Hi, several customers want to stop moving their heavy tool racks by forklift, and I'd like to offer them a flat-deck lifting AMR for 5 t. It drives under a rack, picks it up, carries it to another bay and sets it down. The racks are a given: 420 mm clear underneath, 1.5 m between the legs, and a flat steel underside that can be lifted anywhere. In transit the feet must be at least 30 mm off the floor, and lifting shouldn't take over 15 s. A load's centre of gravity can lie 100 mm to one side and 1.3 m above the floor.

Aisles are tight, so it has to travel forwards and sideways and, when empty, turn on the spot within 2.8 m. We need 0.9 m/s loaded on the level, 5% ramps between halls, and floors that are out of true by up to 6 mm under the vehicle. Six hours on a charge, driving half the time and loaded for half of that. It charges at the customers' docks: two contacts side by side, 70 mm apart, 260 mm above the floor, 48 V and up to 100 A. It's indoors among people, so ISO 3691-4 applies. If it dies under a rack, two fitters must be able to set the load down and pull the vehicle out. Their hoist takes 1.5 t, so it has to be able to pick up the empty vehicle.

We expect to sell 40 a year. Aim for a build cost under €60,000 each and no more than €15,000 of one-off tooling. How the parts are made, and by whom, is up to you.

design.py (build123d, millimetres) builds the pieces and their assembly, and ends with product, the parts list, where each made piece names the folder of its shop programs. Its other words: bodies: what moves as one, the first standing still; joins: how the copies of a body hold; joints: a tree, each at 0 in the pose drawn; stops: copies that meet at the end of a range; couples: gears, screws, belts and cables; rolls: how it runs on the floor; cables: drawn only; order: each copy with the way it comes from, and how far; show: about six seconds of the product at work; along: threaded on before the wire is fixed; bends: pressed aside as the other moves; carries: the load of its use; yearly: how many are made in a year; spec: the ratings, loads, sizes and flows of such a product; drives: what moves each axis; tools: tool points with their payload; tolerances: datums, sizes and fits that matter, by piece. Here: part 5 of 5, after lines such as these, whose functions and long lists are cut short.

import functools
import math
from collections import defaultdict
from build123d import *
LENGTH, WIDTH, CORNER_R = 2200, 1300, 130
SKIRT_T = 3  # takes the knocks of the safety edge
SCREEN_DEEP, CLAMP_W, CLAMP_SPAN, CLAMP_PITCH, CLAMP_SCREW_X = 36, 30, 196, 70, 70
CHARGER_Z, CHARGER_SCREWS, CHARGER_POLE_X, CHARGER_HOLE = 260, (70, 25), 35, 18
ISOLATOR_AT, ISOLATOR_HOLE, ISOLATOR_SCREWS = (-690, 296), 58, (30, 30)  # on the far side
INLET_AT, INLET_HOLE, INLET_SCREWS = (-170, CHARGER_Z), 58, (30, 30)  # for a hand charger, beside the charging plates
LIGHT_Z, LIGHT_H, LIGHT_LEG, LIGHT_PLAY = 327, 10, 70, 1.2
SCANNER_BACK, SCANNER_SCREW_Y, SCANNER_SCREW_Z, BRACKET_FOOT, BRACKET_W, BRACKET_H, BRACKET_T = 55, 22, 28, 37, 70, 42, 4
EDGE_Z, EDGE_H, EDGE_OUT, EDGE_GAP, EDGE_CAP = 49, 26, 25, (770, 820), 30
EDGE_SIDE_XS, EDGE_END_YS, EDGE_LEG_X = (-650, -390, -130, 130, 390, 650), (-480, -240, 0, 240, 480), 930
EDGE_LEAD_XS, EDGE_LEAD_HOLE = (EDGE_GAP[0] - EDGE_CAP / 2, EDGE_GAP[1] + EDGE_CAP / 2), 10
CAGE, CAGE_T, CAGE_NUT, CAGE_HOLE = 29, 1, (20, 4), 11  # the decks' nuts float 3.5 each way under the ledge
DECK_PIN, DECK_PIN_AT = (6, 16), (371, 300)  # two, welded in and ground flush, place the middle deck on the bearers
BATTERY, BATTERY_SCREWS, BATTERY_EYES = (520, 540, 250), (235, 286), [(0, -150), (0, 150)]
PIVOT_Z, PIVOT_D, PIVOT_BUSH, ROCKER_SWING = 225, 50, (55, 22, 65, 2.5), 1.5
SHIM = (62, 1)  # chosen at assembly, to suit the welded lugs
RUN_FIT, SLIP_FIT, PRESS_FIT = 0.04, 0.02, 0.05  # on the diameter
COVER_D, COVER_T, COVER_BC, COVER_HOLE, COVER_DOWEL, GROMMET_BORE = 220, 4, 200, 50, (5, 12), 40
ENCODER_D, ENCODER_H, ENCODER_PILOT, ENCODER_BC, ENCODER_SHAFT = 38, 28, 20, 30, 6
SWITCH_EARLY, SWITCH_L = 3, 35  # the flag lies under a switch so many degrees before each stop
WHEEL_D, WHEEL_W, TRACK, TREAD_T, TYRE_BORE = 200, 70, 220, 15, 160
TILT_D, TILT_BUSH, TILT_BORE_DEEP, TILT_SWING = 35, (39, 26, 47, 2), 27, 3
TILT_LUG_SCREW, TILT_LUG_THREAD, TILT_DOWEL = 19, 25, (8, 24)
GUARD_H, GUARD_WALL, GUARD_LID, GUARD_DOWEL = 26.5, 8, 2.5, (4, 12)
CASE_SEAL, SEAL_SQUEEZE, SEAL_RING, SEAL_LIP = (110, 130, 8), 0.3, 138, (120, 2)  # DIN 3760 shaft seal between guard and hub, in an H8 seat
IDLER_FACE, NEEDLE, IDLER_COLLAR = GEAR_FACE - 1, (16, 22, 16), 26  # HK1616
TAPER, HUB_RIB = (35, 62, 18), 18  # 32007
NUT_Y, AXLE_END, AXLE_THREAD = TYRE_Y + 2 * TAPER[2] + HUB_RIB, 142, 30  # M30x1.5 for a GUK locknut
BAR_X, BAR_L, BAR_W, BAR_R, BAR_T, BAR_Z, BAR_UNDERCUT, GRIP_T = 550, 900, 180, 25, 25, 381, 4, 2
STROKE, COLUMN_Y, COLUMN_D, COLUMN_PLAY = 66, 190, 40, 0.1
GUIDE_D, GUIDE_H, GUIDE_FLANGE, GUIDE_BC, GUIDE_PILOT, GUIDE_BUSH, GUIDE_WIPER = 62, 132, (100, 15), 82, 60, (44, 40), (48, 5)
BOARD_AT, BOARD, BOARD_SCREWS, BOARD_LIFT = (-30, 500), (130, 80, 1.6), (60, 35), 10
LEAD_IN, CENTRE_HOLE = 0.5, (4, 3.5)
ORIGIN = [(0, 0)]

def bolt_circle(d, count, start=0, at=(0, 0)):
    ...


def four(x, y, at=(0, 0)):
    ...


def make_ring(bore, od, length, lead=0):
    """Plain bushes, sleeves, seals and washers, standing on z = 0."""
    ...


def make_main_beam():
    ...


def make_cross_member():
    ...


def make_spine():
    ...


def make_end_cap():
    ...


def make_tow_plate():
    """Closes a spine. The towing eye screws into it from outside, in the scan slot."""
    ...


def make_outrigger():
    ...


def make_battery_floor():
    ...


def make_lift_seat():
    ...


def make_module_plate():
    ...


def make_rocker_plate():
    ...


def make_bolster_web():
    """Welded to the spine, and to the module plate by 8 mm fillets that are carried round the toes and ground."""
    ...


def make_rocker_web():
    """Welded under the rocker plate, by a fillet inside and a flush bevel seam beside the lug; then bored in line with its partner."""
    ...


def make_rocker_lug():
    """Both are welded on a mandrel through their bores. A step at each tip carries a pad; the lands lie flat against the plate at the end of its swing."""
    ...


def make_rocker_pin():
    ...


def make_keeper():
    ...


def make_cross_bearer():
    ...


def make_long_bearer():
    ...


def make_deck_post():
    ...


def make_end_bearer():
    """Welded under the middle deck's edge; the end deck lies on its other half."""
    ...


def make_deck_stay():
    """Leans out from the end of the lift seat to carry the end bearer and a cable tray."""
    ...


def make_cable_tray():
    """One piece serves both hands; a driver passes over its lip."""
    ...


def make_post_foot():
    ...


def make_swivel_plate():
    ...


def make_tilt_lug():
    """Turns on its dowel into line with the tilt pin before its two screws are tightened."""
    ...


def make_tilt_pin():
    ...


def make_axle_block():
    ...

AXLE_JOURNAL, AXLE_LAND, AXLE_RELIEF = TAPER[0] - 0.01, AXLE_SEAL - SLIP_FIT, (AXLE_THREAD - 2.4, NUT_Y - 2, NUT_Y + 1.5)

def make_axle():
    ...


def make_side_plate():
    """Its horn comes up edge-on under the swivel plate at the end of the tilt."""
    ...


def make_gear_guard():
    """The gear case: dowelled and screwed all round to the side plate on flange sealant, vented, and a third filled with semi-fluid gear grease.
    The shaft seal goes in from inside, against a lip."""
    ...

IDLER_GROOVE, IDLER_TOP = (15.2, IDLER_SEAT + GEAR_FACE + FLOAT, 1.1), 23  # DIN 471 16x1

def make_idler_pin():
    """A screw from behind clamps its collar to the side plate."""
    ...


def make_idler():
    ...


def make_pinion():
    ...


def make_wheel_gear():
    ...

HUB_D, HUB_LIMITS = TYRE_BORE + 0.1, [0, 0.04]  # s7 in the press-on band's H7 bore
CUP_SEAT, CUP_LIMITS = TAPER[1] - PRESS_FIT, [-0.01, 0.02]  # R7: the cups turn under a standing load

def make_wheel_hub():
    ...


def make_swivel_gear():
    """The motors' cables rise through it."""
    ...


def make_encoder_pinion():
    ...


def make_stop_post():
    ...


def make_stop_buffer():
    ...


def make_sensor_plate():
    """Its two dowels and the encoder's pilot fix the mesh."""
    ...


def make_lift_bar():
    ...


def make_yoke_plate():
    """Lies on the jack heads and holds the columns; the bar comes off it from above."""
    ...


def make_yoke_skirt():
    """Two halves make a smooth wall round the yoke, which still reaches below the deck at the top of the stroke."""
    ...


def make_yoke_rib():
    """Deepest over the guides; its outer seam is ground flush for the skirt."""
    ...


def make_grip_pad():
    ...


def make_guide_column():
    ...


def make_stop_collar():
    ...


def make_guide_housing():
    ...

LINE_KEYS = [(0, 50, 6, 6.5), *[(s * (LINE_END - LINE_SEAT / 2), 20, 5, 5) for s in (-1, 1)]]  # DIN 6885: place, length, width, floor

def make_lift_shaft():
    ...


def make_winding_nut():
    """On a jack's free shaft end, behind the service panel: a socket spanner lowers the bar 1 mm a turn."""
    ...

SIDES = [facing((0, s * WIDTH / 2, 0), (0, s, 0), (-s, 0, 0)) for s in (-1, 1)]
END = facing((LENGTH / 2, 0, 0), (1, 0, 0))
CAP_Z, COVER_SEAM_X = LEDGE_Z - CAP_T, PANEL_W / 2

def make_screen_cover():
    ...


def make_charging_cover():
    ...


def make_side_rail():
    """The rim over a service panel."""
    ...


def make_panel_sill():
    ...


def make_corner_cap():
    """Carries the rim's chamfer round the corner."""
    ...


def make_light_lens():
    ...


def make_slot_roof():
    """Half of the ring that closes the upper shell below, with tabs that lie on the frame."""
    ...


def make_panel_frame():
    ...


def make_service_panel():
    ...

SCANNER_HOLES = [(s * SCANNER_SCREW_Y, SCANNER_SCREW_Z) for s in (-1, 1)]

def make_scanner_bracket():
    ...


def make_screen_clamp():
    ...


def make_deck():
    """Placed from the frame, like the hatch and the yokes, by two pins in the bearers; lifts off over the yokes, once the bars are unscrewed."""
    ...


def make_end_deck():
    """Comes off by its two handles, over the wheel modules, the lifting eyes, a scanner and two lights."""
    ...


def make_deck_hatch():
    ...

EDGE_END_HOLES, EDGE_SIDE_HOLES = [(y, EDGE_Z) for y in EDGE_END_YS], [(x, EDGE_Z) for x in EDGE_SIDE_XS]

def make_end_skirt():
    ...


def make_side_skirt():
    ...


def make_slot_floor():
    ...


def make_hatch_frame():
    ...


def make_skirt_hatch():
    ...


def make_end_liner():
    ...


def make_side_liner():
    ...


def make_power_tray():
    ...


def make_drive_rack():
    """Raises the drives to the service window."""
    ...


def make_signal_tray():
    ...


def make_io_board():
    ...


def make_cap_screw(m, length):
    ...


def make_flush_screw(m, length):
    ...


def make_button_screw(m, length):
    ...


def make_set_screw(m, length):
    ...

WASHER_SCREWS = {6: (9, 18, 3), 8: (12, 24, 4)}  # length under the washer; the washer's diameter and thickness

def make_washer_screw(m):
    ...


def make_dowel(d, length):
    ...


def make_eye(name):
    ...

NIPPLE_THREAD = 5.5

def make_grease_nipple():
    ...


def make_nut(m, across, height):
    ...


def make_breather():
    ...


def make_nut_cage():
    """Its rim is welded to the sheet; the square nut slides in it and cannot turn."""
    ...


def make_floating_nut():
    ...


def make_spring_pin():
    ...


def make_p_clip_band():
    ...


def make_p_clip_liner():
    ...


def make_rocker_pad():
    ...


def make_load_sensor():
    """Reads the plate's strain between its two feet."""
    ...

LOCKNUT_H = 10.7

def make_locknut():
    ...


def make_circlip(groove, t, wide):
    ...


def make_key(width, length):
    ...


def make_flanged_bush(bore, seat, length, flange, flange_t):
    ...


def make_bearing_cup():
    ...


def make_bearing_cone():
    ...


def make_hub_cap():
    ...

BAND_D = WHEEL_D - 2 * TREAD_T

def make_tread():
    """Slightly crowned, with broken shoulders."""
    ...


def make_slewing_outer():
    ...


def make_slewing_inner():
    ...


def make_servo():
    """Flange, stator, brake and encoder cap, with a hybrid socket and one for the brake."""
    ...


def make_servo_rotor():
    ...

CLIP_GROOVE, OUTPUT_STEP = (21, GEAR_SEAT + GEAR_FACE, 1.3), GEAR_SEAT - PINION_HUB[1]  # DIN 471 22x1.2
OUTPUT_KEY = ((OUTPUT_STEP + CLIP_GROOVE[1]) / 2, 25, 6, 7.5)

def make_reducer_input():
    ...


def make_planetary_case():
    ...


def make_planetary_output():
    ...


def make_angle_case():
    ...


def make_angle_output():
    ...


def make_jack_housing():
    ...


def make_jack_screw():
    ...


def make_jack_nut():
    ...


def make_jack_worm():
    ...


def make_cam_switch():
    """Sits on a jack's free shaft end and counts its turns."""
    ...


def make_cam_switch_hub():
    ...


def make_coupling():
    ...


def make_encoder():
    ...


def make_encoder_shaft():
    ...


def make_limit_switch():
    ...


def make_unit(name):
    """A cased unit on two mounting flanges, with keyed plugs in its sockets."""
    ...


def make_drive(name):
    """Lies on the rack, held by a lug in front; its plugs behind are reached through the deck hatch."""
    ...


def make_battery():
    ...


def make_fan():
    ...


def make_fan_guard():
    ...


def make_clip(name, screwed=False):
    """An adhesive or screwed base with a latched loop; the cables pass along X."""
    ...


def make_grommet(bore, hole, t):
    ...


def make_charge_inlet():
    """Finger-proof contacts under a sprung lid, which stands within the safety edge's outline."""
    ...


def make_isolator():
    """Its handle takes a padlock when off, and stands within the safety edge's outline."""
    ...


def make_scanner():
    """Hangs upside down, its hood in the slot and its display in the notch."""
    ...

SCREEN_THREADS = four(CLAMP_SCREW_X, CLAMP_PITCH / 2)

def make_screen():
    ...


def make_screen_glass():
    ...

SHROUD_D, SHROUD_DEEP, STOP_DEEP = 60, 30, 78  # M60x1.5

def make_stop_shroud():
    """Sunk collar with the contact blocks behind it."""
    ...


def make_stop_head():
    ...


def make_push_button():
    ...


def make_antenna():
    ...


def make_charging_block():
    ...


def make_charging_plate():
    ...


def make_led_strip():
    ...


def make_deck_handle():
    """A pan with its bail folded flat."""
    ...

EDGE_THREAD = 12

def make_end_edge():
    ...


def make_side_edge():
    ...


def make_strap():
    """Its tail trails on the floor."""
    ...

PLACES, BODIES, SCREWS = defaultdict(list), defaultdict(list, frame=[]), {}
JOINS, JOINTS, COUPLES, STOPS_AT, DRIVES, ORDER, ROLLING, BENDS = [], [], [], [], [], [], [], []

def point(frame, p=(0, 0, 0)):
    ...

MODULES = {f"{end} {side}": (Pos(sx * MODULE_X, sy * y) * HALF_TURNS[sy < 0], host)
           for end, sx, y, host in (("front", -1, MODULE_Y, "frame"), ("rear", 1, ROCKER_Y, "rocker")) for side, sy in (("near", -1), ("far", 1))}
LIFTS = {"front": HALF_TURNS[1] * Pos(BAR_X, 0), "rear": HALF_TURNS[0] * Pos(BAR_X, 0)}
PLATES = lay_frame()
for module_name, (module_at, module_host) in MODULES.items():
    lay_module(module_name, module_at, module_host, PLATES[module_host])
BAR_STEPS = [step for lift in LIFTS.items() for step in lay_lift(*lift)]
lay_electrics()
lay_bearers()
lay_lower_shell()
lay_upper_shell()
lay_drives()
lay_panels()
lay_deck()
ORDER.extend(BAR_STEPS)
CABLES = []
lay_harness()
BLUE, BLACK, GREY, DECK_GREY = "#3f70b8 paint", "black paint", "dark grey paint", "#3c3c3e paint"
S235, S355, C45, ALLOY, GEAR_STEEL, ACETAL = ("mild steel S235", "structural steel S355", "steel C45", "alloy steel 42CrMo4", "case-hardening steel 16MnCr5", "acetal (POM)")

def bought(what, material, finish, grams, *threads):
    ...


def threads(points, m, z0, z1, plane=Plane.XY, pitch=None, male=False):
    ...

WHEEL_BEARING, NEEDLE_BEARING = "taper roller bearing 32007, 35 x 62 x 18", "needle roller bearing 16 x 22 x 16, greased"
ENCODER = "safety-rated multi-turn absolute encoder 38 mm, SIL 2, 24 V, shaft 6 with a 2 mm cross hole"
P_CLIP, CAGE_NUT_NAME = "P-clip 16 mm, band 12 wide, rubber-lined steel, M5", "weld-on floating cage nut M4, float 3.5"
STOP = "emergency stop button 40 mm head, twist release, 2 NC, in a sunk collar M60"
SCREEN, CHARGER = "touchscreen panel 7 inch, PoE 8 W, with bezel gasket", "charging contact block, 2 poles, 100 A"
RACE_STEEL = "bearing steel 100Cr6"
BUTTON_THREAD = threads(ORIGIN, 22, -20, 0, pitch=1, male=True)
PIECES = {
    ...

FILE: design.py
    "Guard dowel": {"bought": "ISO2338 {}x{}".format(*GUARD_DOWEL)},
    "Cover dowel": {"bought": "ISO2338 {}x{}".format(*COVER_DOWEL)},
    "Pinion pin": {**bought("slotted spring pin ISO 8752 2 x 16, heavy duty, 2.82 kN", "spring steel", "blackened steel", 0.236), "flexible": True},
    "Deck pin": {"bought": "ISO2338 {}x{}".format(*DECK_PIN), "finish": DECK_GREY},
    "Rocker pad": bought("spring pad 40 x 20 x 18, polyurethane 95 Shore A", "polyurethane rubber", "#b5482a rubber", 17),
    "Load sensor": bought("bolt-on strain sensor 500 microstrain, 24 V, 4 to 20 mA", "stainless steel", "stainless steel", 140),
    "P-clip band": bought(P_CLIP, "steel", "zinc steel", 6.8),
    "P-clip liner": {**bought(P_CLIP, "rubber EPDM", "black rubber", 1.7), "flexible": True},
    "Swivel grommet": bought("push-in grommet for a 50 hole, bore 40", "rubber NBR", "black rubber", 6),
    "Breather": bought("membrane breather plug M6", "brass", "brass", 6, threads(ORIGIN, 6, 0, -NIPPLE_THREAD, male=True)),
    "Lug dowel": {"bought": "ISO2338 {}x{}".format(*TILT_DOWEL)},
    "Rocker shim": bought("shim ring 50 x 62 x 1, steel, DIN 988", "steel", "steel", 8.3),
    "Case seal": bought("rotary shaft seal 110 x 130 x 8, type A, nbr", "rubber NBR", "black rubber", 52),
    "Grease nipple": bought("cone-head grease nipple M6", "steel", "zinc steel", 3.1, threads(ORIGIN, 6, 0, -NIPPLE_THREAD, male=True)),
    "Wheel bearing cup": bought(WHEEL_BEARING, RACE_STEEL, "ground steel", 70),
    "Wheel bearing cone": bought(WHEEL_BEARING, RACE_STEEL, "ground steel", 155),
    "Needle cup": bought(NEEDLE_BEARING, "steel", "bright steel", 9),
    "Needle cage": bought(NEEDLE_BEARING, RACE_STEEL, "bright steel", 7),
    "Hub seal": bought("rotary shaft seal 42 x 62 x 7, type A, nbr", "rubber NBR", "black rubber", 22),
    "Hub cap": bought("bore end cap 62 x 7, nbr on steel", "rubber NBR", "black rubber", 25),
    "Wheel locknut": bought("self-locking slotted nut GUK M30x1.5, 44 x 10.7", "steel", "zinc steel", 55, threads(ORIGIN, AXLE_THREAD, 0, LOCKNUT_H, pitch=1.5)),
    "Tilt bush": bought("flanged composite bush 35 x 39 x 26", "bronze with PTFE lining", "bronze", 55),
    "Rocker bush": bought("flanged composite bush 50 x 55 x 22", "bronze with PTFE lining", "bronze", 85),
    "Guide bush": bought("wrapped composite bush 40 x 44 x 40", "bronze with PTFE lining", "bronze", 80),
    "Column wiper": bought("rod wiper 40 x 48 x 5, nbr", "rubber NBR", "black rubber", 5),
    "Pinion key": bought("parallel key DIN6885 A 6 x 6 x 25", C45, "steel", 6.7),
    "Reducer key": bought("parallel key DIN6885 A 6 x 6 x 50", C45, "steel", 14),
    "Coupling key": bought("parallel key DIN6885 A 5 x 5 x 20", C45, "steel", 4),
    "Pinion circlip": bought("shaft circlip DIN 471 22 x 1.2", "spring steel", "blackened steel", 1.5),
    "Idler circlip": bought("shaft circlip DIN 471 16 x 1", "spring steel", "blackened steel", 0.8),
    "Idler washer": bought("hardened thrust washer 16 x 26 x 1", "spring steel", "steel", 2.6),
    "Swivel encoder": bought(ENCODER, "aluminium", BLACK, 90, threads(bolt_circle(ENCODER_BC, 3, 30), 3, 0, 6)),
    "Encoder shaft": bought(ENCODER, "stainless steel", "steel", 20),
    "Limit switch": bought("inductive proximity switch M12x1, 24 V, range 4 mm", "brass", "nickel", 25, threads(ORIGIN, 12, 0, SWITCH_L - 5, pitch=1, male=True)),
    "Switch nut": {"bought": "ISO4035 M12x1"},
    "Battery": bought("lithium iron phosphate battery 51.2 V 150 Ah, 300 A peak, with protection board, thermistors and its own contactor on an on/off input; wakes on a charger's voltage", "steel", "#2b2f36 paint", 80000,
                      threads(BATTERY_EYES, 10, BATTERY[2], BATTERY[2] - 20)),
    "Wheel drive": bought("dual servo drive 48 V, 2 x 25 A (60 peak), with safe torque off, safe speed and angle over a safety bus, an encoder input and three sensor inputs", "aluminium", BLACK, 1300),
    "Lift drive": bought("servo drive 48 V, 25 A (60 peak), with safe torque off and limit inputs", "aluminium", BLACK, 1000),
    "Bus block": bought("fused DC distribution block 48 V 250 A, 2 poles, with a separate control outlet and a precharge relay", "PA6-GF30 V0", "grey plastic", 1200),
    "Main fuse": bought("fuse 200 A 80 V in a covered holder", "PA6-GF30 V0", "black plastic", 150),
    "Charge fuse": bought("fuse 125 A 80 V in a covered holder", "PA6-GF30 V0", "black plastic", 70),
    "Control fuse": bought("fuse 15 A 80 V in a covered holder", "PA6-GF30 V0", "black plastic", 60),
    "Isolator": bought("battery isolator switch 250 A 60 V, panel-mounted, lockable", "PA6-GF30 V0", "red plastic", 350, threads(four(*ISOLATOR_SCREWS), 5, 0, 9)),
    "Charge inlet": bought("charging socket 125 A 80 V, panel-mounted, finger-proof, with lid and pilot contact", "PA6-GF30 V0", "black plastic", 260, threads(four(*INLET_SCREWS), 5, 0, 9)),
    "Brake release": bought("brake relay module 24 V 10 A, ten outputs, two channels, with a change-over key switch to its service socket and a monitoring contact", "PC V0", "grey plastic", 320),
    "Contactor": bought("DC contactor 200 A, coil 24 V, with mirror contact", "PA6-GF30 V0", "black plastic", 430),
    "Brake resistor": bought("braking resistor 0.25 ohm 1000 W (13 kW for 1 s) with chopper and thermal cut-out", "aluminium", "aluminium", 3200),
    "Computer": bought("fanless navigation computer 24 V 35 W", "aluminium", "aluminium", 1400),
    "Safety controller": bought("safety controller 24 V 8 W, two channels, with safety bus", "PC V0", "yellow plastic", 700),
    "Ethernet switch": bought("industrial Ethernet switch 24 V 5 W, 6 ports, PoE", "aluminium", GREY, 400),
    "Wireless client": bought("Wi-Fi client, PoE 5 W", "aluminium", GREY, 250),
    "Converter": bought("DC converter 48 V to 24 V 15 A, fused outputs", "aluminium", "aluminium", 700),
    "Inertial sensor": bought("inertial sensor 5 V, USB", "aluminium", "orange paint", 60),
    "Speaker": bought("speaker 8 ohm 5 W in a case", "ABS", "black plastic", 160),
    "Fan": bought("axial fan 80 x 80 x 25, 24 V 2 W, 64 m3/h", "PBT-GF30", "black plastic", 74),
    "Fan guard": bought("finger guard 80 x 80 x 4", "PA6", "black plastic", 14),
    "Harness saddle": bought("latching wire saddle 44 x 38, self-adhesive", "PA6", "white plastic", 6),
    "Screwed saddle": bought("latching wire saddle 44 x 38, for two M4", "PA6", "white plastic", 6),
    "Bearer saddle": bought("latching wire saddle 58 x 22, for two M4", "PA6", "white plastic", 6),
    "Lead clip": bought("latching wire saddle 8 x 19, self-adhesive", "PA6", "white plastic", 2),
    "Lead grommet": bought("push-in grommet for a 10 hole, bore 5", "rubber NBR", "black rubber", 0.5),
    "Board spacer": bought("spacer sleeve M3 x 10", "PA6", "white plastic", 0.3),
    "Lens spacer": bought("spacer sleeve M4 x 20", "PA6", "white plastic", 0.8),
    "Lens nut": {"bought": "ISO4032 M4"},
    "Nut cage": bought(CAGE_NUT_NAME, "steel", BLUE, 9),
    "Floating nut": bought(CAGE_NUT_NAME, "steel", "steel", 12, threads(ORIGIN, 4, 0, CAGE_NUT[1])),
    "LED strip": bought("flexible LED strip 24 V 3 W, cyan, self-adhesive", "silicone", "white plastic", 10),
    "Scanner": bought("safety laser scanner 275 degrees, 24 V 4 W", "aluminium", "black plastic", 670, threads(SCANNER_HOLES, 5, -SCANNER_BACK, 10 - SCANNER_BACK, Plane.YZ)),
    "Touchscreen": bought(SCREEN, "PC-ABS", "#38383a plastic", 550, threads(SCREEN_THREADS, 4, -SCREEN_DEEP, 10 - SCREEN_DEEP)),
    "Screen glass": bought(SCREEN, "glass", "#cfe3f2 plastic", 35),
    "Stop button": {**bought(STOP, "PA6", "#b9a520 plastic", 70, threads(ORIGIN, SHROUD_D, -SHROUD_DEEP, 0, pitch=1.5, male=True)), "inside": "black plastic"},
    "Stop button head": bought(STOP, "PA6", "red plastic", 14),
    "Stop button nut": bought("panel ring nut M60x1.5", "PA6", "black plastic", 10, threads(ORIGIN, SHROUD_D, 0, 6, pitch=1.5)),
    "Mode button": bought("flat metal mode switch for a 22 hole, 2 poles, 24 V 2 A", "stainless steel", "#5c5858 plastic", 35, BUTTON_THREAD),
    "Reset button": bought("flat metal reset button for a 22 hole, 2 poles, 24 V 2 A", "stainless steel", "#5c5858 plastic", 35, BUTTON_THREAD),
    "Power button": bought("flat metal latching power button for a 22 hole, 2 poles, 24 V 2 A", "stainless steel", "stainless steel", 35, BUTTON_THREAD),
    "Button nut": bought("panel nut M22x1", "brass", "nickel", 5, threads(ORIGIN, 22, 0, 3, pitch=1)),
    "Antenna": bought("flat Wi-Fi antenna, self-adhesive", "ABS", "black plastic", 45),
    "Charging block": bought(CHARGER, "PA6-GF30 V0", "black plastic", 170, threads(four(*CHARGER_SCREWS), 5, 0, 10)),
    "Charging plate": bought(CHARGER, "copper", "copper", 100),
    "Deck handle": bought("recessed folding handle 120 x 86", "steel", BLACK, 260),
    "End safety edge": bought("safety edge 26 x 25 on aluminium rail, 2 channels, with two formed corners", "aluminium and rubber", "#2e2e30 rubber", 1500,
                              threads(EDGE_END_HOLES, 5, 0, EDGE_THREAD, END), *[threads([(s * EDGE_LEG_X, EDGE_Z)], 5, 0, EDGE_THREAD, side) for side, s in zip(SIDES, (1, -1))]),
    "Side safety edge": bought("safety edge 26 x 25 on aluminium rail, 2 channels, 1540 long", "aluminium and rubber", "#2e2e30 rubber", 1200, threads(EDGE_SIDE_HOLES, 5, 0, EDGE_THREAD, Plane.XZ)),
    "Antistatic strap": bought("antistatic strap 24 x 100", "rubber", "black rubber", 10),
    **{f"Washer screw M{m}": bought(f"socket screw M{m} x {length + t} with captive washer {d} x {t}", "steel", "zinc steel", grams, threads(ORIGIN, m, 0, -length, male=True))
       for (m, (length, d, t)), grams in zip(WASHER_SCREWS.items(), (11, 25))},
    **{name: {"bought": size} for name, size in SCREWS.items()},
}
for dark in ("Flush screw M4x10", "Button screw M4x8", "Flush screw M3x6"):
    PIECES[dark]["finish"] = "blackened steel"


def copies(name, shape):
    return [where * shape for where in PLACES[name]]


def swivelled(angle):
    """All modules turn on the spot: the two wheels of each run opposite ways."""
    roll = angle * TRACK / WHEEL_D
    return {**{f"swivel {name}": angle for name in MODULES}, **{wheel: roll if wheel.endswith("left") else -roll for wheel, _ in ROLLING}}


RAISED, LOWERED = ({f"lift {name}": z for name in LIFTS} for z in (STROKE, 0))
PAYLOAD_KG = 5000

if __name__ == "__main__":
    assembly = Compound(children=[
        *copies("Main beam", make_main_beam()),  # Main beam
        *copies("Cross member", make_cross_member()),  # Cross member
        *copies("Spine", make_spine()),  # Spine
        *copies("Lift seat", make_lift_seat()),  # Lift seat
        *copies("Module plate", make_module_plate()),  # Module plate
        *copies("Rocker plate", make_rocker_plate()),  # Rocker plate
        *copies("Bolster web", make_bolster_web()),  # Bolster web
        *copies("Rocker web", make_rocker_web()),  # Rocker web
        *copies("Rocker lug", make_rocker_lug()),  # Rocker lug
        *copies("Swivel plate", make_swivel_plate()),  # Swivel plate
        *copies("Tilt lug", make_tilt_lug()),  # Tilt lug
        *copies("Stop post", make_stop_post()),  # Stop post
        *copies("Yoke plate", make_yoke_plate()),  # Yoke plate
        *copies("Yoke rib", make_yoke_rib()),  # Yoke rib
        *copies("Yoke skirt", make_yoke_skirt()),  # Yoke skirt
        *copies("End cap", make_end_cap()),  # End cap
        *copies("Tow plate", make_tow_plate()),  # Tow plate
        *copies("Outrigger", make_outrigger()),  # Outrigger
        *copies("Battery floor", make_battery_floor()),  # Battery floor
        *copies("Cross bearer", make_cross_bearer()),  # Cross bearer
        *copies("Long bearer", make_long_bearer()),  # Long bearer
        *copies("Deck post", make_deck_post()),  # Deck post
        *copies("Post foot", make_post_foot()),  # Post foot
        *copies("Deck stay", make_deck_stay()),  # Deck stay
        *copies("Cable tray", make_cable_tray()),  # Cable tray
        *copies("Keeper", make_keeper()),  # Keeper
        *copies("Sensor plate", make_sensor_plate()),  # Sensor plate
        *copies("Scanner bracket", make_scanner_bracket()),  # Scanner bracket
        *copies("Screen clamp", make_screen_clamp()),  # Screen clamp
        *copies("Side plate", make_side_plate()),  # Side plate
        *copies("Lift bar", make_lift_bar()),  # Lift bar
        *copies("Screen cover", make_screen_cover()),  # Screen cover
        *copies("Charging cover", make_charging_cover()),  # Charging cover
        *copies("Side rail", make_side_rail()),  # Side rail
        *copies("Panel sill", make_panel_sill()),  # Panel sill
        *copies("Corner cap", make_corner_cap()),  # Corner cap
        *copies("Slot roof", make_slot_roof()),  # Slot roof
        *copies("Panel frame", make_panel_frame()),  # Panel frame
        *copies("Service panel", make_service_panel()),  # Service panel
        *copies("End skirt", make_end_skirt()),  # End skirt
        *copies("Side skirt", make_side_skirt()),  # Side skirt
        *copies("Slot floor", make_slot_floor()),  # Slot floor
        *copies("Hatch frame", make_hatch_frame()),  # Hatch frame
        *copies("Skirt hatch", make_skirt_hatch()),  # Skirt hatch
        *copies("End liner", make_end_liner()),  # End liner
        *copies("Side liner", make_side_liner()),  # Side liner
        *copies("Deck", make_deck()),  # Deck
        *copies("End bearer", make_end_bearer()),  # End bearer
        *copies("End deck", make_end_deck()),  # End deck
        *copies("Deck hatch", make_deck_hatch()),  # Deck hatch
        *copies("Axle block", make_axle_block()),  # Axle block
        *copies("Wheel hub", make_wheel_hub()),  # Wheel hub
        *copies("Guide housing", make_guide_housing()),  # Guide housing
        *copies("Stop collar", make_stop_collar()),  # Stop collar
        *copies("Lift shaft", make_lift_shaft()),  # Lift shaft
        *copies("Winding nut", make_winding_nut()),  # Winding nut
        *copies("Guide column", make_guide_column()),  # Guide column
        *copies("Rocker pin", make_rocker_pin()),  # Rocker pin
        *copies("Tilt pin", make_tilt_pin()),  # Tilt pin
        *copies("Axle", make_axle()),  # Axle
        *copies("Pinion", make_pinion()),  # Pinion
        *copies("Idler", make_idler()),  # Idler
        *copies("Idler pin", make_idler_pin()),  # Idler pin
        *copies("Wheel gear", make_wheel_gear()),  # Wheel gear
        *copies("Swivel gear", make_swivel_gear()),  # Swivel gear
        *copies("Encoder pinion", make_encoder_pinion()),  # Encoder pinion
        *copies("Gear guard", make_gear_guard()),  # Gear guard
        *copies("Stop buffer", make_stop_buffer()),  # Stop buffer
        *copies("Grip pad", make_grip_pad()),  # Grip pad
        *copies("Light lens", make_light_lens()),  # Light lens
        *copies("Power tray", make_power_tray()),  # Power tray
        *copies("Signal tray", make_signal_tray()),  # Signal tray
        *copies("Drive rack", make_drive_rack()),  # Drive rack
        *copies("IO board", make_io_board()),  # IO board
        *copies("Servo motor", make_servo()),  # Servo motor
        *copies("Servo rotor", make_servo_rotor()),  # Servo rotor
        *copies("Planetary case", make_planetary_case()),  # Planetary case
        *copies("Planetary input", make_reducer_input()),  # Planetary input
        *copies("Planetary output", make_planetary_output()),  # Planetary output
        *copies("Angle reducer case", make_angle_case()),  # Angle reducer case
        *copies("Angle reducer input", make_reducer_input()),  # Angle reducer input
        *copies("Angle reducer output", make_angle_output()),  # Angle reducer output
        *copies("Jack housing", make_jack_housing()),  # Jack housing
        *copies("Jack screw", make_jack_screw()),  # Jack screw
        *copies("Jack nut", make_jack_nut()),  # Jack nut
        *copies("Jack worm", make_jack_worm()),  # Jack worm
        *copies("Cam switch", make_cam_switch()),  # Cam switch
        *copies("Cam switch hub", make_cam_switch_hub()),  # Cam switch hub
        *copies("Coupling", make_coupling()),  # Coupling
        *copies("Slewing ring outer", make_slewing_outer()),  # Slewing ring outer
        *copies("Slewing ring inner", make_slewing_inner()),  # Slewing ring inner
        *copies("Tread", make_tread()),  # Tread
        *copies("Tyre band", make_ring(TYRE_BORE, BAND_D, WHEEL_W)),  # Tyre band
        *copies("Lifting eye", make_eye("Lifting eye")),  # Lifting eye
        *copies("Tow eye", make_eye("Lifting eye")),  # Tow eye
        *copies("Battery eye", make_eye("Battery eye")),  # Battery eye
        *copies("Lug dowel", make_dowel(*TILT_DOWEL)),  # Lug dowel
        *copies("Guard dowel", make_dowel(*GUARD_DOWEL)),  # Guard dowel
        *copies("Cover dowel", make_dowel(*COVER_DOWEL)),  # Cover dowel
        *copies("Pinion pin", make_spring_pin()),  # Pinion pin
        *copies("Deck pin", make_dowel(*DECK_PIN)),  # Deck pin
        *copies("Rocker pad", make_rocker_pad()),  # Rocker pad
        *copies("Load sensor", make_load_sensor()),  # Load sensor
        *copies("P-clip band", make_p_clip_band()),  # P-clip band
        *copies("P-clip liner", make_p_clip_liner()),  # P-clip liner
        *copies("Swivel grommet", make_grommet(GROMMET_BORE, COVER_HOLE, COVER_T)),  # Swivel grommet
        *copies("Rocker shim", make_ring(PIVOT_D, *SHIM)),  # Rocker shim
        *copies("Case seal", make_ring(CASE_SEAL[0], CASE_SEAL[1] + SEAL_SQUEEZE, CASE_SEAL[2], LEAD_IN)),  # Case seal
        *copies("Grease nipple", make_grease_nipple()),  # Grease nipple
        *copies("Breather", make_breather()),  # Breather
        *copies("Wheel bearing cup", make_bearing_cup()),  # Wheel bearing cup
        *copies("Wheel bearing cone", make_bearing_cone()),  # Wheel bearing cone
        *copies("Needle cup", make_ring(20, NEEDLE[1], NEEDLE[2], 0.3)),  # Needle cup
        *copies("Needle cage", make_ring(NEEDLE[0], 19.98, NEEDLE[2])),  # Needle cage
        *copies("Hub seal", make_ring(AXLE_LAND, TAPER[1], 7, 0.5)),  # Hub seal
        *copies("Hub cap", make_hub_cap()),  # Hub cap
        *copies("Wheel locknut", make_locknut()),  # Wheel locknut
        *copies("Tilt bush", make_flanged_bush(TILT_D, *TILT_BUSH)),  # Tilt bush
        *copies("Rocker bush", make_flanged_bush(PIVOT_D, *PIVOT_BUSH)),  # Rocker bush
        *copies("Guide bush", make_ring(COLUMN_D, GUIDE_BUSH[0] + PRESS_FIT, GUIDE_BUSH[1], LEAD_IN)),  # Guide bush
        *copies("Column wiper", make_ring(COLUMN_D - COLUMN_PLAY, GUIDE_WIPER[0] + PRESS_FIT, GUIDE_WIPER[1], LEAD_IN)),  # Column wiper
        *copies("Pinion key", make_key(6, OUTPUT_KEY[1])),  # Pinion key
        *copies("Reducer key", make_key(6, LINE_KEYS[0][1])),  # Reducer key
        *copies("Coupling key", make_key(5, LINE_KEYS[1][1])),  # Coupling key
        *copies("Pinion circlip", make_circlip(CLIP_GROOVE[0], 1.2, 2.8)),  # Pinion circlip
        *copies("Idler circlip", make_circlip(IDLER_GROOVE[0], 1, 2.2)),  # Idler circlip
        *copies("Idler washer", make_ring(NEEDLE[0] + 0.1, IDLER_COLLAR, 1)),  # Idler washer
        *copies("Swivel encoder", make_encoder()),  # Swivel encoder
        *copies("Encoder shaft", make_encoder_shaft()),  # Encoder shaft
        *copies("Limit switch", make_limit_switch()),  # Limit switch
        *copies("Switch nut", make_nut(12, 18, 6)),  # Switch nut
        *copies("Battery", make_battery()),  # Battery
        *copies("Wheel drive", make_drive("Wheel drive")),  # Wheel drive
        *copies("Lift drive", make_drive("Lift drive")),  # Lift drive
        *copies("Bus block", make_unit("Bus block")),  # Bus block
        *copies("Main fuse", make_unit("Main fuse")),  # Main fuse
        *copies("Charge fuse", make_unit("Charge fuse")),  # Charge fuse
        *copies("Control fuse", make_unit("Control fuse")),  # Control fuse
        *copies("Isolator", make_isolator()),  # Isolator
        *copies("Charge inlet", make_charge_inlet()),  # Charge inlet
        *copies("Brake release", make_unit("Brake release")),  # Brake release
        *copies("Contactor", make_unit("Contactor")),  # Contactor
        *copies("Brake resistor", make_unit("Brake resistor")),  # Brake resistor
        *copies("Computer", make_unit("Computer")),  # Computer
        *copies("Safety controller", make_unit("Safety controller")),  # Safety controller
        *copies("Ethernet switch", make_unit("Ethernet switch")),  # Ethernet switch
        *copies("Wireless client", make_unit("Wireless client")),  # Wireless client
        *copies("Converter", make_unit("Converter")),  # Converter
        *copies("Inertial sensor", make_unit("Inertial sensor")),  # Inertial sensor
        *copies("Speaker", make_unit("Speaker")),  # Speaker
        *copies("Fan", make_fan()),  # Fan
        *copies("Fan guard", make_fan_guard()),  # Fan guard
        *copies("Harness saddle", make_clip("Harness saddle")),  # Harness saddle
        *copies("Screwed saddle", make_clip("Screwed saddle", screwed=True)),  # Screwed saddle
        *copies("Bearer saddle", make_clip("Bearer saddle", screwed=True)),  # Bearer saddle
        *copies("Lead clip", make_clip("Lead clip")),  # Lead clip
        *copies("Lead grommet", make_grommet(5, EDGE_LEAD_HOLE, SKIRT_T)),  # Lead grommet
        *copies("Board spacer", make_ring(3.2, 6, BOARD_LIFT)),  # Board spacer
        *copies("Lens spacer", make_ring(4.2, 8, CAP_Z - LIGHT_Z - LIGHT_H / 2)),  # Lens spacer
        *copies("Lens nut", make_nut(4, 7, 3.2)),  # Lens nut
        *copies("Nut cage", make_nut_cage()),  # Nut cage
        *copies("Floating nut", make_floating_nut()),  # Floating nut
        *copies("LED strip", make_led_strip()),  # LED strip
        *copies("Scanner", make_scanner()),  # Scanner
        *copies("Touchscreen", make_screen()),  # Touchscreen
        *copies("Screen glass", make_screen_glass()),  # Screen glass
        *copies("Stop button", make_stop_shroud()),  # Stop button
        *copies("Stop button head", make_stop_head()),  # Stop button head
        *copies("Stop button nut", make_ring(SHROUD_D, 70, 6, 0.5)),  # Stop button nut
        *copies("Mode button", make_push_button()),  # Mode button
        *copies("Reset button", make_push_button()),  # Reset button
        *copies("Power button", make_push_button()),  # Power button
        *copies("Button nut", make_nut(22, 26, 3)),  # Button nut
        *copies("Antenna", make_antenna()),  # Antenna
        *copies("Charging block", make_charging_block()),  # Charging block
        *copies("Charging plate", make_charging_plate()),  # Charging plate
        *copies("Deck handle", make_deck_handle()),  # Deck handle
        *copies("End safety edge", make_end_edge()),  # End safety edge
        *copies("Side safety edge", make_side_edge()),  # Side safety edge
        *copies("Antistatic strap", make_strap()),  # Antistatic strap
        *copies("Washer screw M6", make_washer_screw(6)),  # Washer screw M6
        *copies("Washer screw M8", make_washer_screw(8)),  # Washer screw M8
        *copies("Cap screw M6x16", make_cap_screw(6, 16)),  # Cap screw M6x16
        *copies("Cap screw M6x12", make_cap_screw(6, 12)),  # Cap screw M6x12
        *copies("Flush screw M8x20", make_flush_screw(8, 20)),  # Flush screw M8x20
        *copies("Flush screw M8x25", make_flush_screw(8, 25)),  # Flush screw M8x25
        *copies("Cap screw M6x20", make_cap_screw(6, 20)),  # Cap screw M6x20

        *copies("Cap screw M6x25", make_cap_screw(6, 25)),  # Cap screw M6x25
        *copies("Cap screw M8x30", make_cap_screw(8, 30)),  # Cap screw M8x30
        *copies("Set screw M5x5", make_set_screw(5, 5)),  # Set screw M5x5
        *copies("Flush screw M3x10", make_flush_screw(3, 10)),  # Flush screw M3x10
        *copies("Cap screw M12x45", make_cap_screw(12, 45)),  # Cap screw M12x45
        *copies("Cap screw M5x16", make_cap_screw(5, 16)),  # Cap screw M5x16
        *copies("Cap screw M12x50", make_cap_screw(12, 50)),  # Cap screw M12x50
        *copies("Cap screw M3x8", make_cap_screw(3, 8)),  # Cap screw M3x8
        *copies("Cap screw M5x12", make_cap_screw(5, 12)),  # Cap screw M5x12
        *copies("Cap screw M8x35", make_cap_screw(8, 35)),  # Cap screw M8x35
        *copies("Cap screw M5x14", make_cap_screw(5, 14)),  # Cap screw M5x14
        *copies("Cap screw M10x100", make_cap_screw(10, 100)),  # Cap screw M10x100
        *copies("Cap screw M8x100", make_cap_screw(8, 100)),  # Cap screw M8x100
        *copies("Cap screw M10x25", make_cap_screw(10, 25)),  # Cap screw M10x25
        *copies("Cap screw M10x50", make_cap_screw(10, 50)),  # Cap screw M10x50
        *copies("Flush screw M12x30", make_flush_screw(12, 30)),  # Flush screw M12x30
        *copies("Cap screw M4x10", make_cap_screw(4, 10)),  # Cap screw M4x10
        *copies("Cap screw M4x35", make_cap_screw(4, 35)),  # Cap screw M4x35
        *copies("Cap screw M6x14", make_cap_screw(6, 14)),  # Cap screw M6x14
        *copies("Cap screw M3x16", make_cap_screw(3, 16)),  # Cap screw M3x16
        *copies("Cap screw M8x16", make_cap_screw(8, 16)),  # Cap screw M8x16
        *copies("Button screw M5x12", make_button_screw(5, 12)),  # Button screw M5x12
        *copies("Flush screw M3x6", make_flush_screw(3, 6)),  # Flush screw M3x6
        *copies("Button screw M4x8", make_button_screw(4, 8)),  # Button screw M4x8
        *copies("Flush screw M4x50", make_flush_screw(4, 50)),  # Flush screw M4x50
        *copies("Cap screw M5x10", make_cap_screw(5, 10)),  # Cap screw M5x10
        *copies("Cap screw M4x8", make_cap_screw(4, 8)),  # Cap screw M4x8
        *copies("Flush screw M4x10", make_flush_screw(4, 10)),  # Flush screw M4x10
    ])

product = {
    "name": "Flat-deck lifting AMR, 5 t",
    "yearly": 40,
    "pieces": PIECES,
    "bodies": dict(BODIES),
    "joins": JOINS,
    "tolerances": {  # nothing but their press fits holds tyres, bearing cups and guide bushes
        "Wheel hub": {"general": "ISO 2768-mK", "features": [{"at": [HUB_D / 2, 0, WHEEL_W / 2], "size": HUB_LIMITS},
                                                             *[{"at": [CUP_SEAT / 2, 0, z + TAPER[2] / 2], "size": CUP_LIMITS} for z in (0, TAPER[2] + HUB_RIB)]]},
        "Guide housing": {"general": "ISO 2768-mK", "features": [{"at": [GUIDE_BUSH[0] / 2, 0, GUIDE_H / 2], "size": "H7"}]},  # ISO 3547
    },
    "joints": JOINTS,
    "stops": STOPS_AT,
    "bends": BENDS,
    "couples": COUPLES,
    "drives": DRIVES,
    "rolls": {"along": [1, 0, 0], "wheels": ROLLING},
    "tools": [{"on": f"Lift bar-{k + 1}", "at": point(at, (0, 0, BAR_Z + BAR_T)), "payload_kg": PAYLOAD_KG / 2} for k, at in enumerate(LIFTS.values())],
    "carries": [{"on": ["Grip pad-1", "Grip pad-2"], "newtons": round(9.81 * PAYLOAD_KG)}],
    # Side stability: the front modules bear 10.3 kN m of roll before one unloads, and reach their tyres' rating at 8.4. The four load sensors weigh each load
    #   as it is lifted; over 5 t, or over 120 mm off the centre line, it is set down again. With its centre of gravity up to 1.5 m above the floor, curves and
    #   sideways creep are held to 0.3 m/s2 (8.2 kN m). Faster sideways travel needs a load within 50 mm and under 1.0 m: 0.5 m/s2, or 1.15 on the brakes (8.5 kN m).
    #   In a sideways stop the drives slow all wheels evenly, at up to 0.4 m/s2; the contactors open and the brakes close only at standstill.
    #   If the battery cuts out, the brakes close at once: a reserve supply for drives and brakes must still be worked out.
    # The bars are lowered only while the scanners see nobody within reach of the deck.
    # Recovery: lift the lift brakes and wind the load down at the two winding nuts, behind the near service panel; lift the wheel brakes; screw the towing eye
    #   into either end and draw the empty vehicle out; then turn the modules into line with a bar and pin them.
    # 48 V rail: battery 51.2 V, 300 A peak, through the 200 A fuse, the isolator and contactors 1 and 2 to the bus block (35 mm2), which feeds four dual
    #   wheel drives, two lift drives and the braking resistor (2 x 6 mm2 each). The resistor takes 13 kW at 58 V: all eight wheels at their peak torque.
    # On and off: one pole of the latching power button holds the battery's own contactor, which drops 30 s after it opens; the other tells the I/O board,
    #   so that the computer shuts down first. The isolator, worked from outside, cuts everything but the fused lead that reaches it.
    # Charging: plates, contactor 3 and the 125 A fuse to the load side of the isolator, all in 35 mm2. The hand charger's inlet goes straight to that fuse:
    #   its voltage wakes a flat battery and feeds the converter, with no contactor in its way. Its pilot contact keeps the drives off while it is plugged in.
    # Control feed: from behind the isolator, ahead of the contactors, through the 15 A fuse to the bus block's control outlet and its precharge relay.
    #   It supplies the converter, so the controls start with the contactors open and stay up through a stop.
    # 24 V rail: converter, 15 A, to the computer, the safety controller (and so the scanners and coils), the switch (PoE: wireless client, screen) and the I/O board.
    # Brakes: 24 V, 5 A for all ten, from the converter (2 x 1.5 mm2) to the brake release, whose relays the safety controller switches. Each brake has its own
    #   lead from there, past the drives. The key opens the stop circuit and changes the coils over to the service socket, wheels or lifts, for a 24 V hand pack.
    # Each servo with its encoder: one hybrid cable (22 A rated, 60 A peak) to its drive. A module's two, with the brake leads, rise through the swivel's bore
    #   and lie in a loop on its plate; trays and screwed saddles take them round the lift.
    # Swivel encoders, swivel switches, load sensors and the lifts' cam switches: inputs of the drive of that module or lift. CAN and the safety bus: one cable from drive to drive.
    #   The safety bus brings safe wheel speeds and swivel angles, from which the safety controller picks the scanners' fields, and takes safe torque off to the drives.
    # Four stop buttons, four safety edges, two scanners, reset, mode, brake key and charge pilot: two-channel inputs of the safety controller, whose outputs hold the three contactors and the precharge relay.
    # Scan data: Ethernet switch. Four corner lights, two fans: I/O board. Inertial sensor, speaker, battery data: computer. Two antennas: wireless client.
    "cables": CABLES,
    # Each weldment is machined and coated before anything else goes on it, and the harness is plugged in before panels and deck close
    "order": ORDER,
    "show": [{"move": {"roll": -600}, "seconds": 1.2}, {"move": RAISED, "seconds": 1.2}, {"light": True, "seconds": 0.3}, {"move": swivelled(90), "seconds": 0.9},
             {"move": swivelled(0), "seconds": 0.9}, {"move": {"roll": 0}, "seconds": 1.2}, {"move": LOWERED, "seconds": 1}],
    "spec": {"size": [LENGTH + 2 * EDGE_OUT, WIDTH + 2 * EDGE_OUT, BAR_Z + BAR_T + GRIP_T], "volts": 48, "watts": 1000, "run_hours": 6,
             "grams": 1200000},
}
